Hand-over after the visit: window cleaning robot for home use

The customer is a consumer brand that sells cleaning goods under its own label and has them made under contract. Its buyers live in flats and can't reach the outside of their windows. They want a robot that clings to upright glass, wets it, scrubs it and finds its own way over the pane. The brand plans 30,000 a year.

What they asked for:
- No larger than 300 x 150 mm on the glass, no more than 90 mm off it, and under 1.4 kg, so that one wet hand can put it out of a window.
- 60 ml of water on board. It must spray on either side and with the robot at any angle.
- 24 V from a mains adapter, rated 72 W while cleaning.
- In a power cut it must stay on the glass for at least 20 minutes.
- A 5 m braided safety rope, 3 mm thick, is given. The robot must stay on it after a fall of 2.5 m.
- A hand may pull it off the glass by the housing with 100 N, and a thumb may press the start key with 50 N.
- It turns back at window frames and at open glass edges.
- The cloths are washed often. They come off and go on without tools and without lining anything up.
- It works in damp air and drips.

The price aim is 65 US dollars ex works, without the adapter. The brand compares offers line by line, so costly motors and sensors will be questioned.

The maker moulds and assembles small household appliances. Its moulds take two side cores at most. Final assembly is by hand with seasonal staff, so nothing may need adjusting on the line.

**Design reasoning**

**1. What holds it on the glass**

Filled, the robot weighs about 13 N. Suction must press it on hard enough for wet cloth to carry that by friction. I aim for 3,200 Pa over two sealed circles of about 110 mm: 3,200 x 2 x 0.0095 m² = 61 N. With both pads at rest, a friction of 13 / 61 = 0.21 holds it. While one pad scrubs, the other grips almost alone with 30 N and needs 0.43. That is the hardest case in the design.

Tipping off is no danger. Even with all its weight at the crown, 13 N x 80 mm = 1.0 N m stands against 61 N x 59 mm = 3.6 N m.

**2. Feet that also scrub**

Two tracks inside a frame of cloth are the obvious rival. At 20 mm each, with clearances, they take about 50 mm of the 150 mm width. They also roll on wet glass and share the suction with a cloth that only drags.

I use two round pads instead. One grips while its drive swings the body about it, the other scrubs, then they swap. All the suction then presses on cloth that both grips and cleans.

The pads are 135 mm across at 136 mm centres, so 1 mm separates them and the whole is 271 mm long. Pads of 149 mm would just fit, but their drag needs a stronger drive.

**3. One fan for two pads**

A fan for each pad would isolate a leak, but doubles the dearest motor and its driver. One fan in the middle serves both, and the price aim decides it.

- The closed 60 mm impeller runs at 24,000 rpm, a tip speed of 75 m/s. It has nine blades and is moulded in PA6-GF30.
- Air passes the cloth, the open pad ring, the disc's collar and a duct in the chassis. It leaves through vents in both flanks.
- The housing is die-cast aluminium, because it also cools the motor and the driver board.
- One water tube crosses under the fan in a 6.6 mm corridor between the ducts. The bridge over it leaves about 307 mm² of the 660 mm² eye open. That keeps the tube out of the air path, but whether the fan still reaches 3,200 Pa has to be measured; if not, the tube needs another way.

**4. Turning a pad inside 90 mm**

A pad never needs more torque than makes it slip. At a friction of 0.8 that is 2/3 x 0.8 x 30 N x 59 mm = 0.94 N m, plus about 0.05 N m for the felt seal.

A planetary gearmotor standing on the pad axis would start 27 mm off the glass. With a 38 mm motor and about 30 mm of gears it ends at 95 mm, which is too tall. So the motor lies along the body.

- Motor: brushed 385, 15 mN m.
- Worm and 36-tooth wheel, then 18 to 62 teeth: 36 x 62 / 18 = 124.
- At an estimated 57 % efficiency, 15 mN m x 124 x 0.57 = 1.06 N m. The current limit allows about 2.5 N m.
- The wheel's tooth carries 1.0 N m x 18 / 62 / 14.4 mm = 20 N, or 14 MPa, and 35 MPa at the current limit. Whether acetal lasts at that has to be tested. The last pair carries 2.5 N m / 18.6 mm = 134 N on teeth of module 0.6, so both gears are sintered steel.
- The output shaft runs in two 686 bearings 19 mm apart. If 13 N acts at the glass, the lower one sees 13 x 48.5 / 19 = 33 N, and the gear puts up to 134 x 14 / 19 = 99 N on the upper one; a 686 bears over 300 N at rest.
- The worm's 7 degree lead needs a friction of tan 7° = 0.12 to hold a resting pad, and the shorted motor only slows a creep. Whether that does without a brake has to be tested.

Brushed motors without encoders serve the price. A gyro measures the swing, motor current shows a frame, and a vacuum sensor shows a leak, though not yet at which pad.

**5. Cloths that go on at any angle**

The cloth sits on an ABS ring with an elastic hem. Twelve pointed dogs on the acetal disc find gaps among the ring's 60 pointed teeth. Eight catches hold the ring. Each is 1.2 mm thick, about 9 mm long and bends 0.5 mm: 1.5 x 1.2 x 0.5 / 9² = 1.1 % strain. That is near what ABS stands when bent often, and the root's notch adds to it, so the catches' life has to be tested.

**6. Water at every angle**

A pump would need a pick-up that stays under water as the robot turns. Instead, a felt mat lines the tank floor and wicks lead from it to a piezo mesh nozzle on each side. The nozzles tilt 35 degrees toward the glass. Their recesses open downward, so the chassis mould needs no side core.

**7. Power cuts and falls**

A 14.8 V, 1.1 Ah pack runs the fan alone: 16.3 Wh x 0.85 / 27 W = 0.51 h. At 20,400 rpm the suction falls to about 2,300 Pa, or 44 N. A short press of the key stops the pads and the spray, while the fan runs on.

I size the rope eye for a 3 m fall. If the rope stretches 100 mm, 2 x 13 N x 3 m / 0.1 m = 780 N. The eye is part of the PC-ABS chassis, and two ribs lead the pull on to the duct wall.

**8. Making 30,000 a year**

- Cover, shell, chassis, gear cases and tank are injection moulded; the volume pays for the moulds. The shell and the gear case use both side cores, the tank one.
- Pinions and output gears are sintered, 60,000 of each a year. Worms and output shafts are turned.
- Gaskets, felt and foam are die-cut from sheet.
- Bought: motors, bearings, bushes, pins, battery, atomisers, tubes, wicks, speaker, plugs, screws, rope and carabiner.
- Most leads run to plugs on the main board. Those to the cover have spare length, so the top can lie beside the chassis. No wire crosses a turning joint.

**9. Order of assembly**

1. Screw the nozzles and the welded tank into the chassis; thread wicks and tubes; fit the speaker.
2. Lay on the gasket and plenum lid, then screw down the two closed drives.
3. Screw down the fan, complete with its board.
4. Stick in the battery and screw on the main board. The sensor's hose finds a funnel by itself. Push in the plugs, except those of supply and key.
5. Build key, key board and lead into the cover, and screw it to the shell.
6. Plug in supply and key, then close the body with seven screws from below.
7. Fit fill plug, rope, felts, discs and mops.

For service, the mops pull off and each disc comes away with one screw, which bares the three body screws behind them. The battery lies partly under the main board, so changing it is a workshop job.

**10. Check against the brief**

- Size: met, 271 x 135 x 80 mm.
- Mass: not shown. About 1.25 kg dry is 1.31 kg filled, which leaves 90 g for the parts still missing; to be weighed with them.
- Water, 60 ml: to be tested. The tank holds about 61 ml, and the felt takes a little of it.
- Spray on both sides at any angle: to be tested.
- 24 V: met. 72 W: met by a limit in the controller; about 3 A is expected while walking. With both pads at their rating the draw would reach about 3.7 A, or 89 W. The controller therefore slows the pads to hold 72 / 24 = 3.0 A. Fan and boards take 3.7 - 2 x 0.75 = 2.2 A of that, which leaves the pads 0.8 A instead of 1.5 A and costs scrubbing speed.
- Power cut, 20 minutes: 31 minutes calculated, to be tested. Friction must then reach 0.30 with both pads at rest.
- Fall of 2.5 m: missed. The ribs see 780 / (2 x 2.2 x 5) = 35 MPa in plain tension, and more with bending. PC-ABS yields near 50 MPa, so a steel strap must take the pull from the eye into the chassis. Its way through the end wall and its fixing have to be worked out, and then the fall has to be tested.
- 100 N pull: to be tested. A straight pull should leave the rings on. A tilting one peels a ring off at about 35 N, but the ring is open inside 94 mm, so its own share of the suction is only 3,200 x π/4 x (0.110² - 0.094²) = 8 N; the rest acts on disc and housing. A wet hand would hold a plain waist by friction alone: at 0.4 that takes a pinch of 100 / (2 x 0.4) = 125 N, more than most hands give. So the cover overhangs the waist by about 5 mm on each flank, as a ledge for the fingers that needs no side core. The cover's four screws then take 100 / 4 = 25 N each; whether its edge bows between them has to be tested.
- 50 N on the key: to be tested. Its posts stop on the key board at about 7 MPa. They hold the switch at 1.15 mm, midway between its contact at 1.0 and its end at 1.3; posts 0.15 mm shorter would stop only at that end, where tolerances may load the switch. Whether key and switch together keep within that 0.15 mm has to be checked.
- Frames, and finding its way without encoders: to be tested. Open edges: missed. A leak at one pad weakens both. Each duct needs a throttle, sized so that one open pad leaves the other holding, and a vacuum sensor of its own. The throttles' bore has to be found by trial with one pad open. The second sensor needs a place, as the main board lies over the lower duct only. The throttles also take suction from any cloth that leaks, so grip must be tested with them in place.
- Cloth change: met for tools and angle, with 60 / 12 = 5 gaps to each dog; the catches' life is open.
- Damp: to be tested. Felt and foam seal the suction side and drives; the output shafts are stainless. But the fan blows damp air past the boards, so they need a coating, which isn't in the model yet.
- Two side cores: met. No adjusting on the line: met; the impeller is balanced on its motor before the fan reaches the line.
- 30,000 a year: met by the choice of processes.
- Price: not costed. One fan, brushed motors and no encoders serve it. The parts list has to be priced against the 65 US dollars.

The main weak spot is grip while one pad scrubs. At a friction of 0.5 a pad resists only 2/3 x 0.5 x 30 N x 59 mm = 0.59 N m, while the weight of a level body asks for 13 N x 68 mm = 0.88 N m. The controller therefore keeps steps near upright, and grip on wet cloth is the first thing to test. If the gyro shows the body slipping round, the controller stops both drives, so that both pads grip and 0.21 is enough. The gyro can't see a straight slide, so wet cloth must show well over 0.43 before release. It must do so with the other pad scrubbing, whose drag twists the gripping one by up to the same 0.59 N m. That leaves nothing for the weight, and more friction raises both. So a valve in each duct must ease the suction on the pad that scrubs; its size has to be worked out.

**11. Not yet fit to hang over a street**

The model that follows has neither the rope's strap nor the throttles, the valves, the second vacuum sensor and the boards' coating. All must be in before its release.

design.py (build123d, millimetres) builds the pieces and their assembly, and ends with product, the parts list, where each made piece names the folder of its shop programs. Its other words: bodies: what moves as one, the first standing still; joins: how the copies of a body hold; joints: a tree, each at 0 in the pose drawn; stops: copies that meet at the end of a range; couples: gears, screws, belts and cables; followers: pushed along until they touch; cables: drawn only; order: each copy with the way it comes from, and how far; show: about six seconds of the product at work; stands: false if it is held, hung or bolted down; mounted: what a wall, door or bench holds; yearly: how many are made in a year; spec: the ratings, loads, sizes and flows of such a product; drives: what moves each axis; tools: tool points with their payload. Part 1 of 3:

FILE: design.py
import math
from functools import cache
from itertools import accumulate

from build123d import *


# The robot's own frame: X along the body toward the key, Y across it, Z away from the glass.
LEAN = 20
HANG = 350
DRAFT = 0.75  # on hidden moulded faces
GRIP = 0.02  # a side; each bearing or shaft that is pressed into a moulding is also shut in at both ends

# ---- Shell and cover
HEIGHT = 80
WALL = 2.5
CROWN_ALONG, CROWN_ACROSS = 325, 230  # radii of the cover's dome
SKIRT_Z = 26  # foot of the shell's skirt
LENGTH, WIDTH, END_R, CORNER_R, SIDE_R = 244, 122, 140, 38, 1200  # the skirt's foot
# From an end to the waist: the share of the way, the crease's inset and height, the seam's inset, how deeply the flank is scooped
STATIONS = [
    (0, 3, 51, 6.3, 0),
    (0.1, 3, 51, 6, 0),
    (0.2, 3.2, 51, 6.1, 0),
    (0.28, 3.4, 51, 6.8, 0),
    (0.37, 3.4, 50.5, 7.8, 0),
    (0.46, 3, 49, 8.4, 0),
    (0.57, 2.3, 46.5, 8.8, 0),
    (0.67, 2.1, 44, 11.7, 0.3),
    (0.77, 2.1, 42, 16, 0.8),
    (0.88, 2.2, 40.5, 19, 0.95),
    (1, 2.2, 40, 20.3, 1),
]
SCOOP_CORNER = (5, 3)  # where shelf and wall of the grip would meet: outside the seam, above the crease
RIM_LAND = 0.3  # the shell's rim shows this much beside the cover
LEDGE = 6  # but at the waist the cover is this much wider, so that fingers can pull under its edge
COVER_EDGE = 1.4
VENT_PITCH, VENT_COLUMNS, VENT_FULL = 5.1, 16, 10  # the middle columns have full-sized petals
VENT_ROWS, VENT_ARCH, VENT_SLANT = (72, 65.7, 59.3), 88, 50  # heights at the waist, radius of the rows, angle of the petals
VENT_TOP = 69.8  # petals that would lie higher are cut short, and left out in the middle
PETAL, PETAL_FADED, PETAL_SHORT = (5.8, 2), (5.2, 1.1), (2.8, 1.3)
KEY_X, KEY_W, KEY_R, KEY_GAP, KEY_PROUD, KEY_DISH = 67, 20, 5.5, 0.2, 0.4, 0.7
PLUG_X, PLUG_W, PLUG_R, PLUG_H = 99.5, 21.5, 5, 3
LIGHT_X, LIGHT_D = 49.5, 2.5
LEAD_X, LEAD_POCKET_D, LEAD_D = -104, 12, 3.8
ROPE_X, ROPE_D = -124.5, 3
HOOK_L, HOOK_W, HOOK_D, HOOK_SLEEVE, HOOK_AT = 60, 30, 6, 8, (26, -26)
DC_PLUG_D, DC_PLUG_AT = 13, (25, -71)
FLANGE, FLANGE_T, FLANGE_FROM = 8, 2, 44  # the shelf inside the rim that carries the cover
LEAD_SEAT_Z, LEAD_SEAT_T = 55, 1.6
COVER_SCREWS, COVER_BOSS_Z = [(x, y) for x in (-52, 52) for y in (-39, 39)], 65  # cover to shell
CORNER_SCREWS, CORNER_BOSS_Z = [(105, -31), (-105, -31), (-105, 31)], 50.8  # chassis through shell into cover
WAIST_SCREWS, WAIST_BOSS_Z = [(x, y) for x in (-20.5, 20.5) for y in (-51.5, 51.5)], 33  # chassis to shell
WELL_T = 1.6  # floor of the wells that take the cover's bosses
KEY_FLANGE, KEY_FLANGE_T = 1.5, 1.2
SWITCH_TRAVEL, SWITCH_STOP, KEY_PRELOAD = 1.3, 1.15, 0.2  # at rest the key holds the switch in by the preload; pressed, it stops short of the switch's end
KEY_TRAVEL = SWITCH_STOP - KEY_PRELOAD
KEY_POSTS, KEY_POST_D, KEY_PIN_D = [(KEY_X, -5.2), (KEY_X, 5.2)], 3.2, 2  # stop on the key board; their pins run in it, so that the key cannot rock
GUIDE_D, GUIDE_SHOULDER_Z, GUIDE_FOOT_D, GUIDE_STEP_Z = 3.6, 73, 4.8, 67.6
TETHER_AT, TETHER_D, TETHER_BARB, TETHER_Z = (91, -6), 2, 3, 54.5  # keeps the plug, and lets it seat one way round only

# ---- Pads
PAD_X, PAD_D, PAD_H = 68, 135, 17
CLOTH_T = 4
RING_LAND_R, RING_LAND_Z, RING_SPOKES, RING_RIBS = 47, 6, 12, 24
DISC_R, DISC_Z, DISC_T, DISC_RIM, COLLAR_R, COLLAR_Z = 53, 14.8, 2.5, 2.5, 18, 22
RING_BORE_R, RING_CATCHES, CATCH_W, CATCH_T, CATCH_BARB, CATCH_TOP = DISC_R + 0.2, 8, 8, 1.2, 0.5, 16.8
CATCH_LEAD_IN, CATCH_RELEASE, CATCH_ROOT = 30, 60, 0.6  # degrees from the axis, and the radius at its root
RING_TEETH, TOOTH_R, TOOTH_W, TOOTH_TOP, TOOTH_POINT = 60, (47.2, 50.1), 2.2, 11.8, 1.8  # pointed, so that the disc's dogs find a gap at any angle
DOGS, DOG_W, DOG_FOOT = 12, 2.4, 6.4
PIP_R, PIP_D, PIP_H, ELASTIC_D = 57, 2.4, 0.8, 1.5  # the pips bite into the cloth and drive it
FELT_R, FELT_T, FELT_SQUEEZE = (20.5, 24.5), 4, 0.3  # soft felt, SAE F-13: it presses with 9 N and drags with 0.05 N m
FELT_SEAT_Z = DISC_Z + FELT_T - FELT_SQUEEZE

# ---- Screws in plastic: thread, pilot hole, clearance hole, boss
BIG, SMALL = (2.9, 2.3, 3.2, 6), (2.2, 1.75, 2.5, 5)

# ---- Chassis and plenum
FLOOR_Z, FLOOR_TOP = 18, 20.5
BILGE = [(5.4, FLOOR_Z), (0.4, 24.9), (0.3, SKIRT_Z)]  # inset and height, outside
LIP = [(2.75, SKIRT_Z - 0.5), (3.4, 29)]  # locates the skirt
BILGE_INSIDE = [(7, FLOOR_TOP), (4.7, 23.6), (4.6, 29.5)]
DUCT_R, DUCT_WALL, DUCT_TOP, DUCT_CORNER, CORRIDOR = 22.5, 1.8, 26.6, 6, 6.6
GASKET_T, GASKET_W = 2, 4  # squeezed by 30 %
PLENUM_Z, PLENUM_TOP, PLENUM_R = 28, 29.8, 23.5  # underside and top of the plenum lid
EYE_D, EYE_BAR, EYE_CHAMFER, EYE_Z, EYE_FLARE = 4.5, 5.2, 1, (21.5, 28.5), 8  # for a fall of 3 m, 780 N, which it can't stop without a steel strap; that is still missing
EYE_TIP = ROPE_X - EYE_D / 2 - EYE_BAR + 0.2  # a small flat, under the rope, takes the mould's gate
EYE_CHEEKS, EYE_CHEEK_T = 10, 2.5  # apart, and thick; they bear a pull across the eye
EYE_RIBS, EYE_RIB = 7, (2.2, 5)  # apart; thick, and high at the duct; they rise to the lip
TAP_AT, TAP_D, TAP_TOP, TAP_SEAT_Z, TAP_BORE = (-39.5, 0), 8, 44.3, 39.5, 3  # the standpipe that takes the vacuum sensor's hose
SPEAKER_AT, SPEAKER_D, SPEAKER_H = (-102, 15), 20, 4
GRILLE_R, GRILLE_HOLE = 5.9, 4.4  # the sound leaves through the gap between floor and pad
BATTERY_AT, BATTERY = (-67, -36.4), (58, 25, 28.6)
BATTERY_TAPE, BATTERY_PAD, FOAM_CORNER = (52, 20, 0.5), (24, 10, 6), 2
BATTERY_SEAT_Z, BATTERY_RIB_TOP, BATTERY_PLAY = 20, 26.5, 0.4  # sunk into the floor, so that the pack can swell under the grip
BATTERY_Z = BATTERY_SEAT_Z + BATTERY_TAPE[2]

# ---- Pad drive, about its output shaft, with x pointing away from the fan
SPUR_M, PINION_TEETH, GEAR_TEETH, BACKLASH, SPUR_PLAY = 0.6, 18, 62, 0.04, 0.1  # the play is added to the centre distance
WORM_M, WORM_D, WHEEL_TEETH, WORM_PLAY, WHEEL_BACKLASH = 0.8, 6.4, 36, 0.04, 0.1  # single start, right hand
WORM_LEAD = math.pi * WORM_M
LEAD_ANGLE = math.degrees(math.atan(WORM_M / WORM_D))
WORM_Y, WORM_Z = -37, 36.5
WHEEL_LEAD = math.pi * WHEEL_TEETH * WORM_D  # of the wheel's slanted teeth
WHEEL_Y = WORM_Y + (WORM_D + WORM_M * WHEEL_TEETH) / 2
WHEEL_AT = (math.sqrt((SPUR_M * (PINION_TEETH + GEAR_TEETH) / 2 + SPUR_PLAY) ** 2 - WHEEL_Y**2), WHEEL_Y)
WHEEL_W, WHEEL_HEX, PINION_TOP, GEAR_Z = 5, 8, 46, (41.2, 45.7)
MOTOR_X, MOTOR_CLOCK = -4, 17  # its face, and how far its screws are turned from upright
WORM_FROM, WORM_THREAD, WORM_SHOULDER, WORM_TO, WORM_BORE_TO = 2.3, (12.3, 24.3), 28, 33.6, 14.2  # from the motor's face
WORM_HUB_D, WORM_BORE = 4.3, 2.25
WORM_BEARING, CLIP = (3, 8, 4), (2.3, 6, 0.6)  # a 693 bearing and a DIN 6799 clip take the worm's thrust both ways, within the motor's end float
CLIP_FROM = WORM_SHOULDER + WORM_BEARING[2]
GATE_T, GATE_W, GATE_FOOT, GATE_PLAY = 1.8, 10.2, 3.5, 0.05  # the lid's fork behind the bearing's outer ring
BLOCK, BLOCK_FROM, BLOCK_TO = (13.8, 10.6), 26.3, 35.4  # the case round that bearing: wide and high, and from the motor's face
PINION_HEX, PINION_BORE = WHEEL_HEX + 0.06, 5  # pressed into the wheel; H7 round two bushes
BUSH = (3.03, 5.02, 4)  # r7 outside; the bore is sized after pressing, 0.03 clear of the pin
BEARING, BEARING_Z = (6, 13, 5), (27, 46)  # sealed
SHAFT_FROM, SHAFT_D, SEAT_D, SEAT_FLAT = 11, 6, 8, 3.2  # the gear's two flats from the axis
CROSS_PIN, CROSS_PIN_Z, CROSS_HOLE, FORK, FORK_TOP = (2, 16), 23, 1.98, (20.6, 6.8), 24.5  # the pin turns the disc by its fork
SHAFT_TAPPED, SHAFT_DRILLED = 7.5, 10.25  # M3
PIN_D, PIN_L, PIN_Z, PIN_SEAT = 3, 18, 31, 2.97  # the pinion's pin, pressed into case and lid
CASE_Z, CASE_FLOOR, CASE_TOP, CASE_WALL, CASE_R = 31.2, 32.7, 47.2, 1.7, (21.7, 17.6)  # round the gear and round the wheel
CASE_HUB_R, TUNNEL_R, MOTOR_FLANGE_R, MOTOR_FLANGE_T, LID_T = 8.2, 5.7, 12, 2.4, 1.6
CASE_SCREWS = [(-9, 20.6), (-16, -15.8), (23.5, -44.3), (20.5, 9.5)]
EARS_ON_PLENUM, EARS_ON_CHASSIS, EAR_Z = [(-24.5, 9), (-24.5, -9)], [(20.5, 17.8), (13, -46.5)], (35.2, 37.4)
DRIVE_GASKET_R, DRIVE_GASKET_T = 14, 2  # squeezed by 30 %
LID_POST = (14, -29)  # carries a corner of the main board
MOTOR_D, MOTOR_L, MOTOR_CAP, MOTOR_TABS, MOTOR_TAB_R = 27.7, 37.8, 5.5, 5, 9  # the 385 motor's can
MOTOR_BOSS, MOTOR_SHAFT, MOTOR_HOLES = (10, 2), (2.3, 12), 8  # the 385 motor's face

# ---- Fan
HOUSING_R, HOUSING_WALL, HOUSING_SHOULDER, CUP_R, FAN_BASE_Z, HOUSING_TOP = 34.5, 2.3, 47.8, 21.2, 65.5, 68.2
DIE_DRAFT = (1.2, 2.5)  # outside and inside of the die casting
FAN_SCREWS, FAN_LUG_T = [(x, y) for x in (-15, 15) for y in (-38.2, 38.2)], 1.8
IMPELLER_R, INLET_R, BLADES, BLADE_T, IMPELLER_BACK, HUB_Z = 30, 14.5, 9, 1.3, (42.2, 44), 40.5
FRONT_Z, FRONT_T, FRONT_FOOT = (33.8, 36.5), 1.2, 30.6  # the blades' edge at eye and rim
BELL_D, BELL_H, STATOR_D, FAN_FOOT, FAN_HOLES, FAN_PILOT = 34, 20.5, 28, (29.2, 3.5), 8, (7, 1.2)  # the outrunner
FAN_SHAFT, STUD = (5, 4.3, 2.1), (4, 12)  # its ground shaft with two flats, pressed into the impeller, and its threaded end
WASHER, LABYRINTH_GAP = (4.3, 9, 0.8), 0.4
FAN_SEAT_Z = FAN_BASE_Z - BELL_H
FAN_BOARD_D, FAN_BOARD_Z, FAN_BOARD_T, FAN_BOARD_SCREWS = 40, 71, 1, [(11, 11), (-11, -11)]
FAN_BOARD_PILOT, FAN_WIRE_HOLE = 1.95, (10.5, -10.5)
THERMAL_PAD, SINK_TOP = (9, 1), FAN_BOARD_Z - 0.85  # leads the driver's heat into the housing

# ---- Tank and nozzles
TANK = [(40, 25), (92.5, 25), (92.5, -3.5), (100.8, -11.8), (100.8, -17.6), (113, -17.6), (112.5, 22), (106, 39), (95, 46.2), (80, 49.5), (61, 49.5), (40, 46)]
TANK_Z, TANK_TOP, TANK_WALL, TANK_CORNER, TANK_DRAFT, TANK_DEPTH = 22, 57.5, 1.5, 4, 1, 5  # its roof follows the dome this far in
TANK_LUGS, TANK_LUG_D, TANK_LUG_Z = [(37.3, 46.3), (108.8, -21.6)], 9.4, (28.5, 30.3)
NECK_X, NECK_D, NECK_BORE, NECK_LAND_Z = 102, 12.6, 10, 55  # the neck comes through the cover
NECK_GASKET_D, NECK_GASKET_T, NECK_COLLAR_Z = 18.6, 3, 57  # squeezed by a third under the cover's collar
VENT_AT, VENT_HOLE, VENT_PATCH = (72, 38), 2, (8, 0.3)  # lets air into the tank, and no water out
MAT_T, MAT_INSET, WICK_D, WICK_LAP = 2, 3, 2.5, 25  # a felt mat lines the tank's floor, and the wicks lie on it, so that they draw in every attitude
OUTLET_Y, OUTLET_Z, LANES_Y, LANE_Z = (31.2, 37.8), 25, (25.6, 31.8), 23.6
NIPPLE, NIPPLE_L, NIPPLE_BARB, TUBE = (4.9, 4.4, 2.7), 6, 0.15, (4, 6)  # root, tip and bore; the water tubes
PORT, HOSE = (3.4, 2.7, 1), (2.5, 4.5, 10)  # the vacuum sensor's port and hose
NOZZLE_AT, NOZZLE_TILT = (0, 45.2, 20.2), 35  # middle of its seat
NICHE_R, POD_WALL = 11.7, 1.9
NOZZLE_R, NOZZLE_STEP, NOZZLE_FLOOR, NOZZLE_L, CAP_T = 10, 5.6, (5, 6.4), 10.2, 1.2
CAP_R, CAP_FOOT, CAP_FINGERS, CAP_FINGER_W, CAP_BARB = NOZZLE_R + 1.1, NOZZLE_STEP - 1.6, 4, 4, 0.45
HOLDER_R, HOLDER_LIP = 4.5, 0.7  # the water's room, and the lip round it, squeezed by 21 %
NOZZLE_SCREWS, WIRE_WAY_R, WIRE_WAY_W = [(-7, -1), (7, -1)], 9.5, 4.4  # the leads pass round the disc's rim, in an open slot
ATOMISER_D, ATOMISER_T, MESH_T, PIEZO_R, ATOMISER_Z = 16, 0.8, 0.2, (4, 7), 8.2
SOLDER_SPOTS, SOLDER_D, SOLDER_TOP = [(1.1, -5.5), (-1.1, -7.4)], 0.9, 1.6  # on the piezo ring, and on the steel
CUSHION_R = 4.8  # silicone between the piezo ring and the cap

# ---- Boards
BOARD_T = 1.6
MAIN_Z = 54.5
MAIN_OUTLINE = [(-26, -36), (-26, 36), (-88, 36), (-93, 28), (-93, -11), (-102, -14), (-102, -24), (-93, -27), (-93, -36)]
MAIN_POSTS, MAIN_LID_POST = [(-98, -19), (-30.2, -29.5)], (-38, 18.5)  # on the chassis and on the plenum lid
MAIN_SCREWS = [*MAIN_POSTS, MAIN_LID_POST, (-PAD_X - LID_POST[0], -LID_POST[1])]
KEY_BOARD_X, KEY_BOARD_W, KEY_BOARD_Z, KEY_BOARD_SCREWS = (39, 75), 38, 58, [(KEY_X, -15), (KEY_X, 15)]
SWITCH_W, SWITCH_BODY, SWITCH_H, SWITCH_BUTTON = 6, 3.1, 5, 3.5  # 6 x 6 x 5 long-travel tactile switch
# JST PH and XH, and Amass XT30: pitch, length over the pins' span, width, height, height with the plug
SERIES = {"PH": (2, 3.9, 4.5, 6, 8), "XH": (2.5, 4.9, 5.8, 7, 9.8), "XT": (5, 5.2, 5.2, 13, 20.5)}
# Sockets on top of the main board: series, pins, place, angle of the row of pins; the XT30 lies flat
SOCKETS = {
    "supply": ("XT", 2, (-70, 15), 90),
    "speaker": ("PH", 2, (-63.5, 9.5), 90),
    "upper motor": ("PH", 2, (-30, -12.5), 90),
    "lower motor": ("PH", 2, (-30, 29.5), 90),
    "right nozzle": ("PH", 2, (-30, -21), 90),
    "left nozzle": ("PH", 2, (-30, 21), 90),
    "fan": ("XH", 3, (-30.3, -2), 90),
    "key": ("PH", 3, (-30, 10), 90),
    "battery": ("XH", 3, (-42, -31), 0),
}
SOCKET_KINDS = {("XT", 2): "Supply", ("PH", 2): "Two-pin", ("PH", 3): "Three-pin", ("XH", 3): "Power"}
SUPPLY_PIN_HOLE = 1.9  # for the XT30's pins
SENSOR, SENSOR_PORT = (7, 4), 5.5  # body and port of the vacuum sensor

NOZZLES = [Rot(0, 0, turn) * Pos(NOZZLE_AT) * Rot(-90 - NOZZLE_TILT, 0, 0) for turn in (0, 180)]  # z along the spray
DRIVES = [Rot(0, 0, turn) * Pos(PAD_X, 0) for turn in (0, 180)]
PADS_AT = [(PAD_X, 0), (-PAD_X, 0)]
WORM_AXIS = Pos(MOTOR_X, WORM_Y, WORM_Z) * Rot(0, 90, 0)  # z from the motor's face along the worm
STANDING = Align.CENTER, Align.CENTER, Align.MIN
HANGING = Align.CENTER, Align.CENTER, Align.MAX


# ==== Features that many pieces share

def slope(height, draft=DRAFT):
    return abs(height) * math.tan(math.radians(draft))


def posts(places, d, z0, z1, draft=DRAFT, mode=Mode.ADD):
    """Round posts or holes, d across at z0, that narrow toward z1."""
    ends = (d / 2, d / 2 - slope(z1 - z0, draft))[:: 1 if z1 > z0 else -1]
    with Locations(*[(x, y, (z0 + z1) / 2) for x, y in places]):
        if draft:
            Cone(*ends, abs(z1 - z0), mode=mode)
        else:
            Cylinder(d / 2, abs(z1 - z0), mode=mode)


def holes(places, d, z0, z1, draft=0):
    posts(places, d, z0, z1, draft, Mode.SUBTRACT)


def pilots(places, screw, z0, z1):
    """Holes for thread-forming screws that enter at z0, with a lead-in; the deep ones taper."""
    draft = 0.6 if abs(z1 - z0) > 8.5 else 0
    holes(places, screw[1] + slope(z1 - z0, draft), z0, z1, draft)
    holes(places, screw[1] + 0.7, z0, z0 + math.copysign(0.35, z1 - z0), 45)


def drafted(sketch, z0, z1, draft=DRAFT, mode=Mode.ADD):
    """Extrudes a sketch from z0 to z1; it narrows on the way."""
    faces = [Pos(0, 0, z0) * (face if (face.normal_at().Z > 0) == (z1 > z0) else -face) for face in sketch.faces()]
    extrude(faces, amount=abs(z1 - z0), taper=draft, mode=mode)


def turned(*profile, at=(Location(),), mode=Mode.ADD):
    """Revolves an outline of (radius, height) about z."""
    solid = Solid.revolve(Plane.XZ * Face(Wire.make_polygon(profile)), 360, Axis.Z)
    add([place * solid for place in at], mode=mode)


def hoop(inner, outer, z0, z1, at=(Location(),)):
    """A round wall that stands on z0 and thins toward z1."""
    lean = slope(z1 - z0)
    turned((inner, z0), (outer, z0), (outer - lean, z1), (inner + lean, z1), at=at)


def plate(x0, x1, width):
    with BuildSketch() as plan:
        with Locations(((x0 + x1) / 2, 0)):
            Rectangle(x1 - x0, width)
    return plan.sketch


def spokes(count, inner, outer, width, start=0):
    with BuildSketch() as plan:
        with PolarLocations((inner + outer) / 2, count, start):
            Rectangle(outer - inner, width)
    return plan.sketch


def two_flats(d, flat):
    with BuildSketch() as plan:
        Circle(d / 2)
        Rectangle(2 * flat, 2 * d, mode=Mode.INTERSECT)
    return plan.sketch


def squarish(x, width, radius):
    with BuildSketch() as plan:
        with Locations((x, 0)):
            RectangleRounded(width, width, radius)
    return plan.sketch


def teeth(module, count, backlash):
    """An involute gear of 20 degrees with a tooth on +x."""
    pitch, angle = module * count / 2, math.radians(20)
    base, root, tip = pitch * math.cos(angle), pitch - 1.25 * module, pitch + module
    involute = lambda r: math.tan(a := math.acos(min(base / r, 1))) - a
    half = lambda r: (math.pi * module / 2 - backlash) / (2 * pitch) + involute(pitch) - involute(r)
    spot = lambda r, a: (r * math.cos(a), r * math.sin(a))
    low, step, edges = max(base, root), 2 * math.pi / count, []
    for a in (k * step for k in range(count)):
        for side in (-1, 1):
            edges.append(Edge.make_three_point_arc(*(spot(r, a + side * half(r)) for r in (low, (low + tip) / 2, tip))))
            if low > root:
                edges.append(Edge.make_line(spot(root, a + side * half(low)), spot(low, a + side * half(low))))
        edges.append(Edge.make_three_point_arc(*(spot(tip, a + k * half(tip)) for k in (-1, 0, 1))))
        edges.append(Edge.make_three_point_arc(*(spot(root, a + b) for b in (half(low), step / 2, step - half(low)))))
    face = Face(Wire(edges))
    return face if face.normal_at().Z > 0 else -face


def on_drives(places):
    """Places of the drive's frame, for both drives, in the robot's."""
    return [(s * (PAD_X + x), s * y) for s in (1, -1) for x, y in places]


# ==== The skin

def crown(x, y):
    """Height of the cover's outside."""
    radius = CROWN_ALONG - CROWN_ACROSS + math.sqrt(CROWN_ACROSS**2 - y * y)
    return HEIGHT - CROWN_ALONG + math.sqrt(radius**2 - x * x)


def on_crown(x):
    """The plane that touches the cover on its centre line."""
    return Pos(x, 0, crown(x, 0)) * Rot(0, math.degrees(math.asin(x / CROWN_ALONG)), 0)


@cache
def dome(depth=0):
    """All that lies deeper than this under the cover's outside."""
    axis, half_width, sweep = Axis((0, 0, HEIGHT - CROWN_ALONG), (0, 1, 0)), 100, 80
    top, radius = HEIGHT - depth, CROWN_ACROSS - depth
    edge = top - radius + math.sqrt(radius**2 - half_width**2)
    with BuildLine(Plane.YZ) as section:
        ThreePointArc((-half_width, edge), (0, top), (half_width, edge))
        Polyline((half_width, edge), (half_width, -HEIGHT), (-half_width, -HEIGHT), (-half_width, edge))
    return Solid.revolve(Face(section.wire()).rotate(axis, -sweep / 2), sweep, axis)


def quarter(inset=0):
    """The skirt's foot from an end to the waist, drawn in: three arcs that run into each other."""
    end, side = Vector(LENGTH / 2 - END_R, 0), Vector(0, WIDTH / 2 - SIDE_R)
    a, b, c = END_R - CORNER_R, SIDE_R - CORNER_R, (side - end).length
    corner = end + (side - end).normalized().rotate(Axis.Z, math.degrees(math.acos((a * a + c * c - b * b) / (2 * a * c)))) * a
    first, second = (math.degrees(math.atan2((corner - p).Y, (corner - p).X)) for p in (end, side))
    arcs = ((end, END_R, 0, first), (corner, CORNER_R, first, second), (side, SIDE_R, second, 90))
    return [[centre + Vector(r - inset, 0).rotate(Axis.Z, angle) for angle in (a0, (a0 + a1) / 2, a1)] for centre, r, a0, a1 in arcs]


def outline(inset, z):
    (nose, _, a), (_, b, c), (_, _, waist) = quarter(inset)
    spot = lambda p, sx, sy: (sx * p.X, sy * p.Y, z)
    arcs = [((a, 1, -1), (nose, 1, 1), (a, 1, 1)), ((a, 1, 1), (b, 1, 1), (c, 1, 1)), ((c, 1, 1), (waist, 1, 1), (c, -1, 1)), ((c, -1, 1), (b, -1, 1), (a, -1, 1))]
    return Wire([Edge.make_three_point_arc(*(spot(p, s * sx, s * sy) for p, sx, sy in arc)) for s in (1, -1) for arc in arcs])


def tub(levels):
    """A solid through the skirt's outline, drawn in by an inset at each height."""
    return Solid.make_loft([outline(*level) for level in levels], ruled=True)


@cache
def stations():
    """All stations round the body: the skirt's foot, the way inward, and the rest of the row."""
    path = Wire([Edge.make_three_point_arc(*arc) for arc in quarter()])
    rows = [(path @ share, (path % share).rotate(Axis.Z, 90), *rest) for share, *rest in STATIONS]
    flip = lambda rows, sx, sy: [(*(Vector(sx * v.X, sy * v.Y) for v in row[:2]), *row[2:]) for row in rows]
    half = rows + flip(rows[-2::-1], -1, 1)
    return half + flip(half[-2:0:-1], 1, -1)


def ring(section):
    """A closed curve round the body through one (inset, height) at each station."""
    feet = [s[0] for s in stations()]
    run = [0, *accumulate((b - a).length for a, b in zip(feet, feet[1:] + feet[:1]))]
    points = [foot + way * inset + Vector(0, 0, z) for (foot, way, *_), (inset, z) in zip(stations(), section)]
    return Wire([Edge.make_spline(points, periodic=True, parameters=run)])


def seam(inset, z, ledge=0):
    """The cover's outline, drawn in; with a ledge it overhangs the scooped flanks."""
    return ring([(s[4] - ledge * s[5] + inset, z) for s in stations()])


def flank(station, wall):
    """Foot, crease, scoop corner and rim of one station as (inset, height), a wall further in."""
    foot, way, crease_in, crease_z, seam_in, scoop = station
    edge = foot + way * seam_in
    crease, rim = Vector(crease_in, crease_z), Vector(seam_in - RIM_LAND, crown(edge.X, edge.Y) - WALL / 2)
    corner = (crease + rim) / 2 * (1 - scoop) + Vector(rim.X - SCOOP_CORNER[0], crease_z + SCOOP_CORNER[1]) * scoop
    line = [Vector(0, SKIRT_Z), crease, corner, rim]
    normals = [(b - a).normalized().rotate(Axis.Z, -90) for a, b in zip(line, line[1:])]
    return [p + (a + b) * (wall / (1 + a.dot(b))) for p, a, b in zip(line, normals[:1] + normals, normals + normals[-1:])]


@cache
def skin(wall=0):
    """The shell as one solid that runs on above the cover: its outside, or with a wall the room in it."""
    lines = [flank(s, wall) for s in stations()]
    foot_z = SKIRT_Z - bool(wall)
    foot = ring([(a.X + (b.X - a.X) * (foot_z - a.Y) / (b.Y - a.Y), foot_z) for a, b, *_ in lines])
    curves = [Edge.make_bezier(b, b + (c - b) * 0.8, d + (c - d) * 0.8, d) for _, b, c, d in lines]
    rings = [ring([tuple(curve @ (k / 6))[:2] for curve in curves]) for k in range(7)]
    top = seam(wall + 3, HEIGHT + 10)
    sheets = [Shell.make_loft([foot, rings[0]], ruled=True), Shell.make_loft(rings), Shell.make_loft([rings[-1], top], ruled=True)]
    return Solid(Shell([Face(foot), *(sheet.face() for sheet in sheets), Face(top)])).fix()


@cache
def vents():
    """The petals of both flanks, as prisms across the wall."""
    with BuildPart() as prisms:
        with BuildSketch(Plane.XZ.offset(38)):
            for column in range(VENT_COLUMNS):
                x = (column - (VENT_COLUMNS - 1) / 2) * VENT_PITCH
                for row, waist_z in enumerate(VENT_ROWS):
                    z, slant = waist_z - x * x / (2 * VENT_ARCH), VENT_SLANT if (row + column) % 2 else -VENT_SLANT
                    petal = PETAL_SHORT if z > VENT_TOP else PETAL if abs(x) < VENT_FULL * VENT_PITCH / 2 else PETAL_FADED
                    if z <= VENT_TOP or abs(x) > 2 * VENT_PITCH:
                        with Locations((x, min(z, VENT_TOP))):
                            Ellipse(petal[0] / 2, petal[1] / 2, rotation=slant - math.degrees(x / VENT_ARCH) / 2)
        extrude(amount=20)
        mirror(about=Plane.XZ)
    return prisms.part


@cache
def shell_wells():
    """The sockets for the cover's bosses, with their screw holes."""
    with BuildPart() as wells:
        for places, screw, z in ((COVER_SCREWS, SMALL, COVER_BOSS_Z), (CORNER_SCREWS, BIG, CORNER_BOSS_Z)):
            posts(places, screw[3] + 0.4 + 2 * slope(HEIGHT - z), HEIGHT, z)
            posts(places, screw[2], z, z - WELL_T, 0)
    return wells.part


@cache
def shell_room():
    """The room in the shell, round its flange, wells and bosses."""
    with BuildPart() as fittings:
        add(dome(WALL / 2))
        add(dome(WALL + FLANGE_T), mode=Mode.SUBTRACT)
        extrude(Face(seam(FLANGE, SKIRT_Z)), amount=HEIGHT, dir=(0, 0, 1), mode=Mode.SUBTRACT)
        Box(2 * FLANGE_FROM, 4 * HEIGHT, 4 * HEIGHT, mode=Mode.SUBTRACT)
        holes([(LEAD_X, 0)], LEAD_POCKET_D + 4.6, SKIRT_Z, HEIGHT)
        holes([(NECK_X, 0)], NECK_GASKET_D + 1.4, SKIRT_Z, HEIGHT)
        for places, screw, z in ((COVER_SCREWS, SMALL, COVER_BOSS_Z), (CORNER_SCREWS, BIG, CORNER_BOSS_Z)):
            posts(places, screw[3] + 3.6, crown(*places[0]) + 1, z - WELL_T)
        posts(WAIST_SCREWS, BIG[3] + 0.4, WAIST_BOSS_Z + 18, WAIST_BOSS_Z)
        pilots(WAIST_SCREWS, BIG, WAIST_BOSS_Z, WAIST_BOSS_Z + 8.3)
    with BuildPart() as room:
        add(skin(WALL))
        add(fittings.part, mode=Mode.SUBTRACT)
    return room.part


@cache
def shell_outside():
    with BuildPart() as outside:
        add(skin())
        add(dome(WALL), mode=Mode.INTERSECT)
    return outside.part


def make_shell():
    with BuildPart() as shell:
        add(shell_outside())
        add(shell_room(), mode=Mode.SUBTRACT)
        add(shell_wells(), mode=Mode.SUBTRACT)
        add(vents(), mode=Mode.SUBTRACT)
    return shell.part


@cache
def cover_room():
    """All that lies under the cover, round its bosses."""
    with BuildPart() as bosses:
        for places, d, z in ((COVER_SCREWS, SMALL[3], COVER_BOSS_Z), (CORNER_SCREWS, BIG[3], CORNER_BOSS_Z), (KEY_BOARD_SCREWS, SMALL[3], KEY_BOARD_Z + BOARD_T),
                             ([(LIGHT_X, 0)], GUIDE_D + 2.4, GUIDE_SHOULDER_Z - 5), ([(LEAD_X, 0)], LEAD_POCKET_D + 3.4, LEAD_SEAT_Z - LEAD_SEAT_T),
                             ([(NECK_X, 0)], NECK_GASKET_D - 0.4, NECK_COLLAR_Z)):
            posts(places, d + 0.2, crown(*places[0]) + 2, z)
        pilots(COVER_SCREWS, SMALL, COVER_BOSS_Z, COVER_BOSS_Z + 5.6)
        pilots(CORNER_SCREWS, BIG, CORNER_BOSS_Z, CORNER_BOSS_Z + 7.2)
        pilots(KEY_BOARD_SCREWS, SMALL, KEY_BOARD_Z + BOARD_T, crown(*KEY_BOARD_SCREWS[0]) - WALL - 0.4)
        pilots([(LIGHT_X, 0)], (GUIDE_D, GUIDE_D), GUIDE_SHOULDER_Z - 5, GUIDE_SHOULDER_Z)
    with BuildPart() as room:
        add(dome(WALL))
        add(bosses.part, mode=Mode.SUBTRACT)
    return room.part


@cache
def cover_outside():
    with BuildPart() as outside:
        add(Solid.make_loft([seam(-0.3, 50, LEDGE), seam(0.3, HEIGHT + 5, LEDGE)], ruled=True))
        add(dome(), mode=Mode.INTERSECT)
        fillet(outside.faces().sort_by(Axis.Z)[-1].outer_wire().edges(), COVER_EDGE)
    return outside.part


@cache
def cover_openings():
    with BuildPart() as openings:
        drafted(squarish(KEY_X, KEY_W + 2 * KEY_GAP, KEY_R + KEY_GAP), HEIGHT, COVER_BOSS_Z, 0)
        posts([(NECK_X, 0)], NECK_D + 0.8, crown(NECK_X, 0) + 3, NECK_COLLAR_Z - 1)  # under the plug
        posts([TETHER_AT], TETHER_D, NECK_COLLAR_Z, HEIGHT, 0)
        posts([(LIGHT_X, 0)], LIGHT_D + 0.1, GUIDE_SHOULDER_Z - 1, HEIGHT, 0)
        posts([(LEAD_X, 0)], LEAD_POCKET_D, crown(LEAD_X, 0) + 3, LEAD_SEAT_Z)
        with BuildSketch(Plane.XY.offset(LEAD_SEAT_Z)):  # 8 x 7.3 cut-out for a strain relief bushing
            with Locations((LEAD_X, 0)):
                Circle(4)
                Rectangle(9, 7.3, mode=Mode.INTERSECT)
        extrude(amount=-LEAD_SEAT_T - 1)
    return openings.part


def make_cover():
    with BuildPart() as cover:
        add(cover_outside())
        add(cover_room(), mode=Mode.SUBTRACT)
        add(cover_openings(), mode=Mode.SUBTRACT)
    return cover.part


def make_key():
    board_top, roof = KEY_BOARD_Z + BOARD_T, crown(KEY_X, 0) - WALL + 0.8
    dish = (KEY_W / 2 - 1.5) ** 2 / (2 * KEY_DISH)
    with BuildPart() as flange:  # catches under the cover
        drafted(squarish(KEY_X, KEY_W + 2 * KEY_FLANGE, KEY_R + KEY_FLANGE), KEY_BOARD_Z, HEIGHT, 0)
        add(dome(WALL), mode=Mode.INTERSECT)
    with BuildPart() as key:
        drafted(squarish(KEY_X, KEY_W + 0.3, KEY_R + 0.15), KEY_BOARD_Z, HEIGHT, 0.6)
        add(dome(-KEY_PROUD), mode=Mode.INTERSECT)
        fillet(key.faces().sort_by(Axis.Z)[-1].edges(), 0.8)
        with Locations(on_crown(KEY_X) * Pos(0, 0, dish + KEY_PROUD - KEY_DISH) * Rot(90, 0, 0)):
            Sphere(dish, mode=Mode.SUBTRACT)
        add(flange.part)
        add(dome(WALL + KEY_FLANGE_T), mode=Mode.SUBTRACT)
        posts([(KEY_X, 0)], SWITCH_BUTTON, roof, board_top + SWITCH_H - KEY_PRELOAD)  # presses the switch
        posts(KEY_POSTS, KEY_POST_D + 0.2, roof, board_top + KEY_TRAVEL)
        posts(KEY_POSTS, KEY_PIN_D, board_top + KEY_TRAVEL, KEY_BOARD_Z, 0)
        posts(KEY_POSTS, KEY_PIN_D, KEY_BOARD_Z, KEY_BOARD_Z - 0.8, 30)
    return key.part


def make_light_guide():
    foot, seat, top = KEY_BOARD_Z + BOARD_T + 0.1, GUIDE_D / 2 + 0.03, crown(LIGHT_X, 0) + 0.1
    with BuildPart() as guide:  # stands on the key board, over the lamp
        turned((0, foot + 1.3), (1.35, foot + 1.3), (1.4, foot), (GUIDE_FOOT_D / 2 - 0.1, foot), (GUIDE_FOOT_D / 2, GUIDE_STEP_Z), (seat, GUIDE_STEP_Z),
               (seat, GUIDE_STEP_Z + 3), (seat - 0.15, GUIDE_SHOULDER_Z), (LIGHT_D / 2, GUIDE_SHOULDER_Z), (LIGHT_D / 2 - 0.06, top), (0, top))
    return guide.part


def make_fill_plug():
    lip, stem = crown(NECK_X, 0) - 7.5, TETHER_D / 2 + 0.05
    with BuildPart() as plug:
        with BuildSketch(on_crown(PLUG_X) * Plane.XY.offset(-1)):
            RectangleRounded(PLUG_W, PLUG_W, PLUG_R)
        extrude(amount=PLUG_H + 1, taper=3)
        fillet(plug.faces().sort_by(Axis.Z)[-1].edges(), 1)
        add(dome(), mode=Mode.SUBTRACT)
        with BuildPart():  # a hollow stopper, squeezed in the tank's neck
            turned((NECK_BORE / 2 - 1.6, lip), (NECK_BORE / 2 - 0.5, lip), (NECK_BORE / 2 + 0.25, lip + 1.5), (NECK_BORE / 2 + 0.25, HEIGHT),
                   (NECK_BORE / 2 - 1.8, HEIGHT), at=[Pos(NECK_X, 0)])
            turned((0, TETHER_Z - 2.5), (stem - 0.4, TETHER_Z - 2.5), (TETHER_BARB / 2, TETHER_Z - 0.5), (stem, TETHER_Z), (stem, HEIGHT), (0, HEIGHT), at=[Pos(TETHER_AT)])
            add(dome(-1), mode=Mode.INTERSECT)
    return plug.part


# ==== Chassis and plenum

def duct_plan(inset):
    """Both ducts, from the pads to the corridor under the fan."""
    with BuildSketch() as plan:
        with Locations((CORRIDOR / 2 + inset, 0)):
            Rectangle(PAD_X - CORRIDOR / 2 - inset, 2 * (DUCT_R - inset), align=(Align.MIN, Align.CENTER))
        fillet(plan.vertices().group_by(Axis.X)[0], DUCT_CORNER - inset)
        with Locations((PAD_X, 0)):
            Circle(DUCT_R - inset)
        mirror(about=Plane.YZ)
    return plan.sketch


@cache
def hoods():
    """What rises over the nozzles inside the chassis."""
    with BuildPart() as hood:
        turned((0, -POD_WALL), (NICHE_R + POD_WALL, -POD_WALL), (NICHE_R + POD_WALL, 20), (0, 20), at=NOZZLES)
        add(tub([(6.5, FLOOR_Z + 1), (3, 24), (3.7, 34)]), mode=Mode.INTERSECT)
    return hood.part


@cache
def niches():
    """The nozzles' recesses, which open downward."""
    with BuildPart() as recesses:
        turned((0, 0), (NICHE_R, 0), (NICHE_R + slope(25), 25), (0, 25), at=NOZZLES)
    return recesses.part


def seat_windows():
    """Upright windows in the nozzles' slanted seats, long enough for tube, plug and screws to pass square to the seat."""
    tilt, near, far = math.radians(NOZZLE_TILT), TUBE[1] / 2 + 0.4, -WIRE_WAY_R - 0.6
    for place in NOZZLES:
        for at, width, span in (((0, (near + far) / 2), 2 * near, near - far), *((at, SMALL[2], SMALL[2]) for at in NOZZLE_SCREWS)):
            x, y, z = (place * Pos(*at, -POD_WALL / 2)).position
            with BuildSketch(mode=Mode.PRIVATE) as window:
                with Locations((x, y)):
                    RectangleRounded(width + 0.2, span * math.sin(tilt) + POD_WALL * math.cos(tilt) + 0.2, width / 5)
            drafted(window.sketch, z + span / 2 + 3, z - span / 2 - 3, mode=Mode.SUBTRACT)


def rope_eye():
    """A lug that flares into the end wall, on two cheeks; outside the skirt it is thicker."""
    radius, flare, wall = EYE_D / 2 + EYE_BAR, math.radians(EYE_FLARE), -LENGTH / 2 + 6.5
    apex = ROPE_X - radius / math.sin(flare)
    with BuildSketch() as lug:
        Polygon((apex, 0), *((wall, side * (wall - apex) * math.tan(flare)) for side in (-1, 1)), align=None)
        fillet(lug.vertices().sort_by(Axis.X)[0], radius)
        add(plate(EYE_TIP, wall, WIDTH), mode=Mode.INTERSECT)
    with BuildSketch() as bow:
        add(lug.sketch)
        add(plate(EYE_TIP, -LENGTH / 2 - 0.4, WIDTH), mode=Mode.INTERSECT)
    with BuildPart() as eye:
        drafted(Sketch([Pos(0, side * EYE_CHEEKS / 2) * plate(ROPE_X - radius / 2, wall, EYE_CHEEK_T).face() for side in (-1, 1)]), EYE_Z[0], FLOOR_Z)
        split(bisect_by=Plane((ROPE_X, 0, FLOOR_Z), z_dir=(1, 0, 1.2)))
        drafted(lug.sketch, SKIRT_Z, EYE_Z[0], 1)
        drafted(bow.sketch, SKIRT_Z, EYE_Z[1], 3)
    return eye.part


def make_chassis():
    pads = [Pos(at) for at in PADS_AT]
    with BuildPart() as pods:
        turned((0, -22), (NICHE_R + POD_WALL, -22), (NICHE_R + POD_WALL, 0), (0, 0), at=NOZZLES)
        split(bisect_by=Plane.XY.offset(FLOOR_TOP - 0.5), keep=Keep.BOTTOM)
    with BuildPart() as ducts:
        drafted(duct_plan(0), FLOOR_TOP, DUCT_TOP)
        drafted(duct_plan(DUCT_WALL - slope(DUCT_TOP - FLOOR_TOP)), DUCT_TOP, FLOOR_TOP, mode=Mode.SUBTRACT)
    with BuildPart() as ties:  # lead the rope's pull from the end wall to the duct
        wall, duct, low, high = -LENGTH / 2 + 4.2, -PAD_X - DUCT_R + 1, FLOOR_TOP + EYE_RIB[1], LIP[1][1]
        with BuildSketch(mode=Mode.PRIVATE) as plan:
            with Locations(((wall + duct) / 2, 0)), GridLocations(0, EYE_RIBS, 1, 2):
                Rectangle(duct - wall, EYE_RIB[0])
        drafted(plan.sketch, FLOOR_TOP, high)
        split(bisect_by=Plane((duct, 0, low), z_dir=(high - low, 0, duct - wall)), keep=Keep.BOTTOM)
    with BuildPart() as chassis:
        add(tub(BILGE))
        add(tub(LIP))
        add(rope_eye())
        add(tub(BILGE_INSIDE), mode=Mode.SUBTRACT)
        mouth, (low, high) = EYE_D / 2 + EYE_CHAMFER, EYE_Z
        turned((0, low), (mouth, low), (EYE_D / 2 + 0.05, low + EYE_CHAMFER), (EYE_D / 2, SKIRT_Z), (EYE_D / 2 + 0.05, high - EYE_CHAMFER), (mouth, high), (0, high),
               at=[Pos(ROPE_X, 0)], mode=Mode.SUBTRACT)
        add(ties.part)
        add(pods.part)
        add(hoods())
        turned((0, -24), (NICHE_R, -24), (NICHE_R, -POD_WALL), (0, -POD_WALL), at=NOZZLES, mode=Mode.SUBTRACT)
        add(niches(), mode=Mode.SUBTRACT)
        seat_windows()
        add(ducts.part)
        # throats, with a groove for the felt
        hoop(COLLAR_R + 0.6, FELT_R[0] - 0.1, FLOOR_Z, DISC_Z + 1, at=pads)
        hoop(FELT_R[1] + 0.2, FELT_R[1] + 1.7, FLOOR_Z, DISC_Z + 1.5, at=pads)
        turned((FELT_R[0] - 0.1, FLOOR_Z), (FELT_R[1] + 0.2, FLOOR_Z), (FELT_R[1] + 0.1, FELT_SEAT_Z), (FELT_R[0], FELT_SEAT_Z), at=pads, mode=Mode.SUBTRACT)
        holes(PADS_AT, 2 * COLLAR_R + 1.2, FLOOR_Z, FLOOR_TOP)
        # bosses for plenum lid, fan, drives and tank
        for places, top in ((FAN_SCREWS + on_drives(EARS_ON_PLENUM), PLENUM_Z), (on_drives(EARS_ON_CHASSIS), EAR_Z[0]), (TANK_LUGS, TANK_LUG_Z[0])):
            posts(places, BIG[3] + 0.2, FLOOR_TOP, top)
            pilots(places, BIG, top, FLOOR_TOP - 0.4)
        # posts for the main board, cored from below
        posts(MAIN_POSTS, 7, FLOOR_TOP, MAIN_Z)
        holes(MAIN_POSTS, 4, FLOOR_Z, MAIN_Z - 8, DRAFT)
        pilots(MAIN_POSTS, SMALL, MAIN_Z, MAIN_Z - 6.5)
        # wells for the screws that close the body
        for places, top in ((CORNER_SCREWS, CORNER_BOSS_Z - WELL_T), (WAIST_SCREWS, WAIST_BOSS_Z)):
            posts(places, 9.2 + 2 * slope(top - FLOOR_TOP), FLOOR_TOP, top)
            holes(places, 6.2 + 2 * slope(top - 2 - FLOOR_Z), FLOOR_Z, top - 2, DRAFT)
            holes(places, BIG[2], top - 2, top)
        # speaker seat and grille
        hoop(SPEAKER_D / 2 + 0.1, SPEAKER_D / 2 + 1.3, FLOOR_TOP, FLOOR_TOP + 2.5, at=[Pos(SPEAKER_AT)])
        holes([SPEAKER_AT, *(tuple(Vector(SPEAKER_AT) + p.position)[:2] for p in PolarLocations(GRILLE_R, 6))], GRILLE_HOLE, FLOOR_Z, FLOOR_TOP)
        # ribs under the motors, and round the battery's seat
        with BuildSketch(mode=Mode.PRIVATE) as cradles:
            with Locations(*on_drives([(MOTOR_X - x, WORM_Y - 1.5) for x in (6, 18, 30)])):
                Rectangle(1.6, 33)
        drafted(cradles.sketch, FLOOR_TOP, WORM_Z - MOTOR_D / 2 - 0.3)
        with BuildSketch(mode=Mode.PRIVATE) as ribs:
            with Locations(BATTERY_AT):
                with Locations((0, -3)), GridLocations(BATTERY[0] + 2, 0, 2, 1):
                    Rectangle(1.4, 10)
                with Locations((6, -BATTERY[1] / 2 - 1)):
                    Rectangle(BATTERY[0] / 2, 1.4)
        drafted(ribs.sketch, FLOOR_TOP, BATTERY_RIB_TOP)
        with BuildSketch(mode=Mode.PRIVATE) as seat:
            with Locations(BATTERY_AT):
                RectangleRounded(BATTERY[0] + 2 * BATTERY_PLAY, BATTERY[1] + 2 * BATTERY_PLAY, FOAM_CORNER)
        drafted(seat.sketch, BATTERY_RIB_TOP, BATTERY_SEAT_Z, mode=Mode.SUBTRACT)
    return chassis.part


def make_plenum_gasket():
    with BuildPart() as gasket:
        with BuildSketch():
            SlotCenterToCenter(2 * PAD_X, 2 * PLENUM_R)
            add(duct_plan(DUCT_R + GASKET_W - PLENUM_R), mode=Mode.SUBTRACT)
        extrude(amount=GASKET_T)
    return gasket.part


def make_plenum_lid():
    with BuildPart() as lid:
        with BuildSketch(Plane.XY.offset(PLENUM_Z)):
            SlotCenterToCenter(2 * PAD_X, 2 * PLENUM_R)
            Circle(HOUSING_R)
            for x, y in FAN_SCREWS:
                SlotCenterPoint((x * 0.9, y * 0.9), (x, y), 7)
            with BuildSketch(mode=Mode.SUBTRACT):  # the fan's inlet, either side of the corridor
                Circle(INLET_R)
                Rectangle(CORRIDOR + 6, 2 * HOUSING_R, mode=Mode.SUBTRACT)
            with Locations(*PADS_AT):
                Circle(CASE_HUB_R + 0.2, mode=Mode.SUBTRACT)
        extrude(amount=PLENUM_TOP - PLENUM_Z)
        hoop(INLET_R + FRONT_T + LABYRINTH_GAP, INLET_R + FRONT_T + LABYRINTH_GAP + 1.2, PLENUM_TOP, PLENUM_TOP + 2)  # labyrinth round the impeller's eye
        hoop(HOUSING_R - HOUSING_WALL - 1.4, HOUSING_R - HOUSING_WALL - 0.15, PLENUM_TOP, PLENUM_TOP + 1.5)  # centres the fan housing
        posts(on_drives(EARS_ON_PLENUM), 6.6, PLENUM_TOP, EAR_Z[0])
        holes(FAN_SCREWS + on_drives(EARS_ON_PLENUM), BIG[2] + 0.2, EAR_Z[0], PLENUM_Z, DRAFT)
        posts([MAIN_LID_POST], 6.6, PLENUM_TOP, MAIN_Z)
        holes([MAIN_LID_POST], 3.6, PLENUM_Z, MAIN_Z - 8, DRAFT)
        pilots([MAIN_LID_POST], SMALL, MAIN_Z, MAIN_Z - 6.5)
        posts([TAP_AT], TAP_D, PLENUM_TOP, TAP_TOP)  # its funnel leads the hose into a tapered seat as the main board goes down
        hose, bore = HOSE[1] / 2, TAP_BORE / 2
        turned((0, PLENUM_Z), (bore + slope(TAP_SEAT_Z - PLENUM_Z), PLENUM_Z), (bore, TAP_SEAT_Z), (hose - 0.25, TAP_SEAT_Z), (hose, TAP_TOP - 1.5), (hose + 0.7, TAP_TOP), (0, TAP_TOP),
               at=[Pos(TAP_AT)], mode=Mode.SUBTRACT)
    return lid.part


def nipple(place, wall, sizes=NIPPLE, length=NIPPLE_L):
    """A barbed spigot for a silicone tube, bored through the wall behind it."""
    root, tip, bore = (d / 2 for d in sizes)
    turned((0, -wall / 2), (root, -wall / 2), (root, 0), (root - NIPPLE_BARB, length - 2), (root, length - 2 + NIPPLE_BARB), (tip, length), (0, length), at=[place])
    turned((0, -wall), (bore, -wall), (bore, length), (0, length), at=[place], mode=Mode.SUBTRACT)


# ==== Pad drive

def case_plan(inset):
    blend = 2
    with BuildSketch() as plan:
        Circle(CASE_R[0] + blend)
        with Locations(WHEEL_AT):
            Circle(CASE_R[1] + blend)
        offset(amount=-blend - inset)
    return plan.sketch


@cache
def worm_tunnel():
    """The bore for motor boss and worm, up to the bearing's shoulder, with the motor's screw holes."""
    boss, lip = MOTOR_BOSS[0] / 2, WORM_BEARING[1] / 2 - 0.6
    with BuildPart() as bore:
        turned((0, 0), (boss + 0.35, 0), (boss + 0.05, 0.3), (boss + 0.05, MOTOR_BOSS[1] + 0.1), (4.65, MOTOR_BOSS[1] + 0.1),
               (4.4, BLOCK_FROM), (lip, BLOCK_FROM), (lip, WORM_SHOULDER), (0, WORM_SHOULDER))
        posts([tuple(p.position)[:2] for p in PolarLocations(MOTOR_HOLES, 2, MOTOR_CLOCK)], 2.7, 0, MOTOR_FLANGE_T, 0)
    return WORM_AXIS * bore.part


@cache
def worm_bearing_seat():
    """Entered from the far end, through the wall behind the lid's fork."""
    r = WORM_BEARING[1] / 2
    with BuildPart() as bore:
        turned((0, WORM_SHOULDER), (r - GRIP, WORM_SHOULDER), (r - GRIP, CLIP_FROM - 0.5), (r + 0.1, CLIP_FROM - 0.2), (r + 0.1, BLOCK_TO - 0.4), (r + 0.5, BLOCK_TO), (0, BLOCK_TO))
    return WORM_AXIS * bore.part


def across_worm(start, end, width):
    """A rectangle over the worm, between two distances from the motor's face."""
    return Pos(MOTOR_X, WORM_Y) * plate(start, end, width)

def gate_plan(play):
    """The lid's fork where it leaves the lid; it tapers to GATE_T at the worm's axis."""
    grow = slope(CASE_TOP - WORM_Z, 0.6) + play
    return across_worm(CLIP_FROM + GATE_PLAY - grow, CLIP_FROM + GATE_PLAY + GATE_T + grow, GATE_W + 2 * grow + 4 * play)


@cache
def gate_slot():
    """Takes the clip on its way in, and then the lid's fork."""
    with BuildPart() as slot:
        drafted(gate_plan(GATE_PLAY), CASE_TOP, WORM_Z - GATE_FOOT - 0.3, 0.6)
    return slot.part


@cache
def case_room():
    with BuildPart() as room:
        drafted(case_plan(CASE_WALL), CASE_TOP, CASE_FLOOR)
        holes([WHEEL_AT], 7, CASE_FLOOR, WORM_Z - WHEEL_W / 2 - 0.2, 5)
        posts([WHEEL_AT], PIN_SEAT, WORM_Z, PIN_Z, 0)
        posts([WHEEL_AT], PIN_D + 0.6, WORM_Z - WHEEL_W / 2 - 0.2, WORM_Z - WHEEL_W / 2 - 0.5, 45)
        seat = BEARING[1] / 2 - GRIP
        turned((0, CASE_FLOOR), (seat + 0.4, CASE_FLOOR), (seat, CASE_FLOOR - 0.4), (seat, BEARING_Z[0]), (seat - 1.2, BEARING_Z[0]), (seat - 1.2, BEARING_Z[0] - 1.5), (0, BEARING_Z[0] - 1.5))
    return room.part


def make_gear_case():
    ears = EARS_ON_PLENUM + EARS_ON_CHASSIS
    with BuildPart() as case:
        drafted(case_plan(0), WORM_Z, CASE_TOP)
        posts(CASE_SCREWS, SMALL[3], WORM_Z, CASE_TOP)
        drafted(case_plan(0), WORM_Z, CASE_Z)
        turned((0, CASE_Z), (CASE_HUB_R, CASE_Z), (CASE_HUB_R - 0.1, BEARING_Z[0] - 1), (CASE_HUB_R - 0.6, BEARING_Z[0] - 1.5), (0, BEARING_Z[0] - 1.5))
        posts([WHEEL_AT], 6, CASE_Z, PIN_Z - 1, 10)
        turned((0, 0), (MOTOR_FLANGE_R, 0), (MOTOR_FLANGE_R, MOTOR_FLANGE_T - 0.15), (TUNNEL_R, MOTOR_FLANGE_T), (TUNNEL_R, BLOCK_TO - 0.3), (0, BLOCK_TO - 0.3), at=[WORM_AXIS])
        for side in (-1, 1):
            drafted(across_worm(BLOCK_FROM - 1.5, BLOCK_TO, BLOCK[0]), WORM_Z, WORM_Z + side * BLOCK[1] / 2)
        with BuildSketch(Plane.XY.offset(EAR_Z[0])):
            for x, y in ears:
                root = Vector(x, WORM_Y - 2) if y < WORM_Y else Vector(x, y).normalized() * (CASE_R[0] - 1)
                SlotCenterPoint((root + Vector(x, y)) / 2, (x, y), 7)
        extrude(amount=EAR_Z[1] - EAR_Z[0])
        add(case_room(), mode=Mode.SUBTRACT)
        add([worm_tunnel(), worm_bearing_seat(), gate_slot()], mode=Mode.SUBTRACT)
        with Locations(WORM_AXIS):  # room for the motor's can
            Cylinder(MOTOR_D / 2 + 0.3, 3, align=HANGING, mode=Mode.SUBTRACT)
        holes(ears, BIG[2], EAR_Z[0], EAR_Z[1])
        pilots(CASE_SCREWS, SMALL, CASE_TOP, WORM_Z + 3.5)
    return case.part


def make_gear_lid():
    top, seat, bearing_top = CASE_TOP + LID_T, BEARING[1] / 2 - GRIP, BEARING_Z[1] + BEARING[2]
    with BuildPart() as lid:
        with BuildSketch(Plane.XY.offset(CASE_TOP)):
            add(case_plan(0.1))
            add(across_worm(BLOCK_FROM - 3, BLOCK_TO - 0.6, BLOCK[0]))
            with Locations(*CASE_SCREWS):
                Circle(SMALL[3] / 2)
        extrude(amount=LID_T)
        drafted(gate_plan(0), CASE_TOP, WORM_Z - GATE_FOOT, 0.6)
        with BuildSketch(Plane.YZ.offset(MOTOR_X + CLIP_FROM - 1)):  # the fork straddles the clip
            with Locations((WORM_Y, WORM_Z)):
                Circle(CLIP[1] / 2 + 0.25)
                Trapezoid(CLIP[1] + 0.5 + 2 * slope(GATE_FOOT, 3), GATE_FOOT, 87, align=(Align.CENTER, Align.MAX))
        extrude(amount=GATE_T + 2, mode=Mode.SUBTRACT)
        with BuildSketch(Plane.XY.offset(CASE_TOP)):  # spigot
            add(case_plan(CASE_WALL + 0.1))
            add(case_plan(CASE_WALL + 1.3), mode=Mode.SUBTRACT)
        extrude(amount=-1.2)
        turned((0, BEARING_Z[1]), (CASE_HUB_R - 0.1, BEARING_Z[1]), (CASE_HUB_R, CASE_TOP), (CASE_HUB_R - 0.1, bearing_top + 1), (CASE_HUB_R - 0.7, bearing_top + 1.8), (0, bearing_top + 1.8))
        turned((0, BEARING_Z[1]), (seat + 0.4, BEARING_Z[1]), (seat, BEARING_Z[1] + 0.4), (seat, bearing_top), (seat - 1.2, bearing_top),
               (seat - 1.2, bearing_top + 0.5), (0, bearing_top + 0.5), mode=Mode.SUBTRACT)
        posts([WHEEL_AT], 7, CASE_TOP, PINION_TOP + 0.2, 5)
        posts([WHEEL_AT], 6, top, PIN_Z + PIN_L + 1.5, 5)
        pilots([WHEEL_AT], (PIN_D, PIN_SEAT), PINION_TOP + 0.2, PIN_Z + PIN_L + 0.2)
        posts([LID_POST], SMALL[3] + 0.6, top, MAIN_Z)
        pilots([LID_POST], SMALL, MAIN_Z, top - 0.3)
        holes(CASE_SCREWS, SMALL[2], CASE_TOP, top)
    return lid.part


def make_drive_gasket():
    with BuildPart() as gasket:
        with BuildSketch():
            Circle(DRIVE_GASKET_R)
            Circle(CASE_HUB_R, mode=Mode.SUBTRACT)
        extrude(amount=DRIVE_GASKET_T)
    return gasket.part


def worm_gap(r):
    """Half the width of the worm's groove at a radius."""
    return WORM_LEAD / 4 + WORM_PLAY / 2 + (r - WORM_D / 2) * math.tan(math.radians(20))


def make_worm():
    tip, root, (start, end) = WORM_D / 2 + WORM_M, WORM_D / 2 - 1.25 * WORM_M, WORM_THREAD
    hub, journal, bore, groove, groove_to = WORM_HUB_D / 2, WORM_BEARING[0] / 2, WORM_BORE / 2, CLIP[0] / 2, CLIP_FROM + CLIP[2] + 0.05
    first = start - WORM_LEAD
    section = Face(Wire.make_polygon([(r, 0, first + side * worm_gap(r)) for r, side in ((root, -1), (tip + 0.1, -1), (tip + 0.1, 1), (root, 1))]))
    turn = Solid.sweep(section, Wire([Edge.make_helix(WORM_LEAD, WORM_LEAD, WORM_D / 2, center=(0, 0, first))]), is_frenet=True)
    with BuildPart() as worm:
        turned((bore + 0.3, WORM_FROM), (hub, WORM_FROM), (hub, start), (tip, start + tip - hub), (tip, end - tip + hub), (hub, end), (hub, WORM_SHOULDER),
               (journal, WORM_SHOULDER), (journal, CLIP_FROM), (groove, CLIP_FROM), (groove, groove_to), (journal, groove_to),
               (journal, WORM_TO - 0.3), (journal - 0.3, WORM_TO), (0, WORM_TO), (0, WORM_BORE_TO), (bore, WORM_BORE_TO - 0.6 * bore), (bore, WORM_FROM + 0.3))
        for k in range(math.ceil((end - start) / WORM_LEAD) + 2):
            add(Pos(0, 0, k * WORM_LEAD) * turn, mode=Mode.SUBTRACT)
    return worm.part


def wheel_web():
    """Cores the worm wheel out between hub and rim, and cuts its hexagon."""
    for side in (-1, 1):
        turned((6.3, side * WHEEL_W / 2), (6.6, side * 1.2), (10.7, side * 1.2), (11, side * WHEEL_W / 2), mode=Mode.SUBTRACT)
    with BuildSketch(Plane.XY.offset(-WHEEL_W / 2)) as hexagon:
        RegularPolygon(WHEEL_HEX / 2, 6, major_radius=False)
    extrude(hexagon.sketch, amount=WHEEL_W, mode=Mode.SUBTRACT)
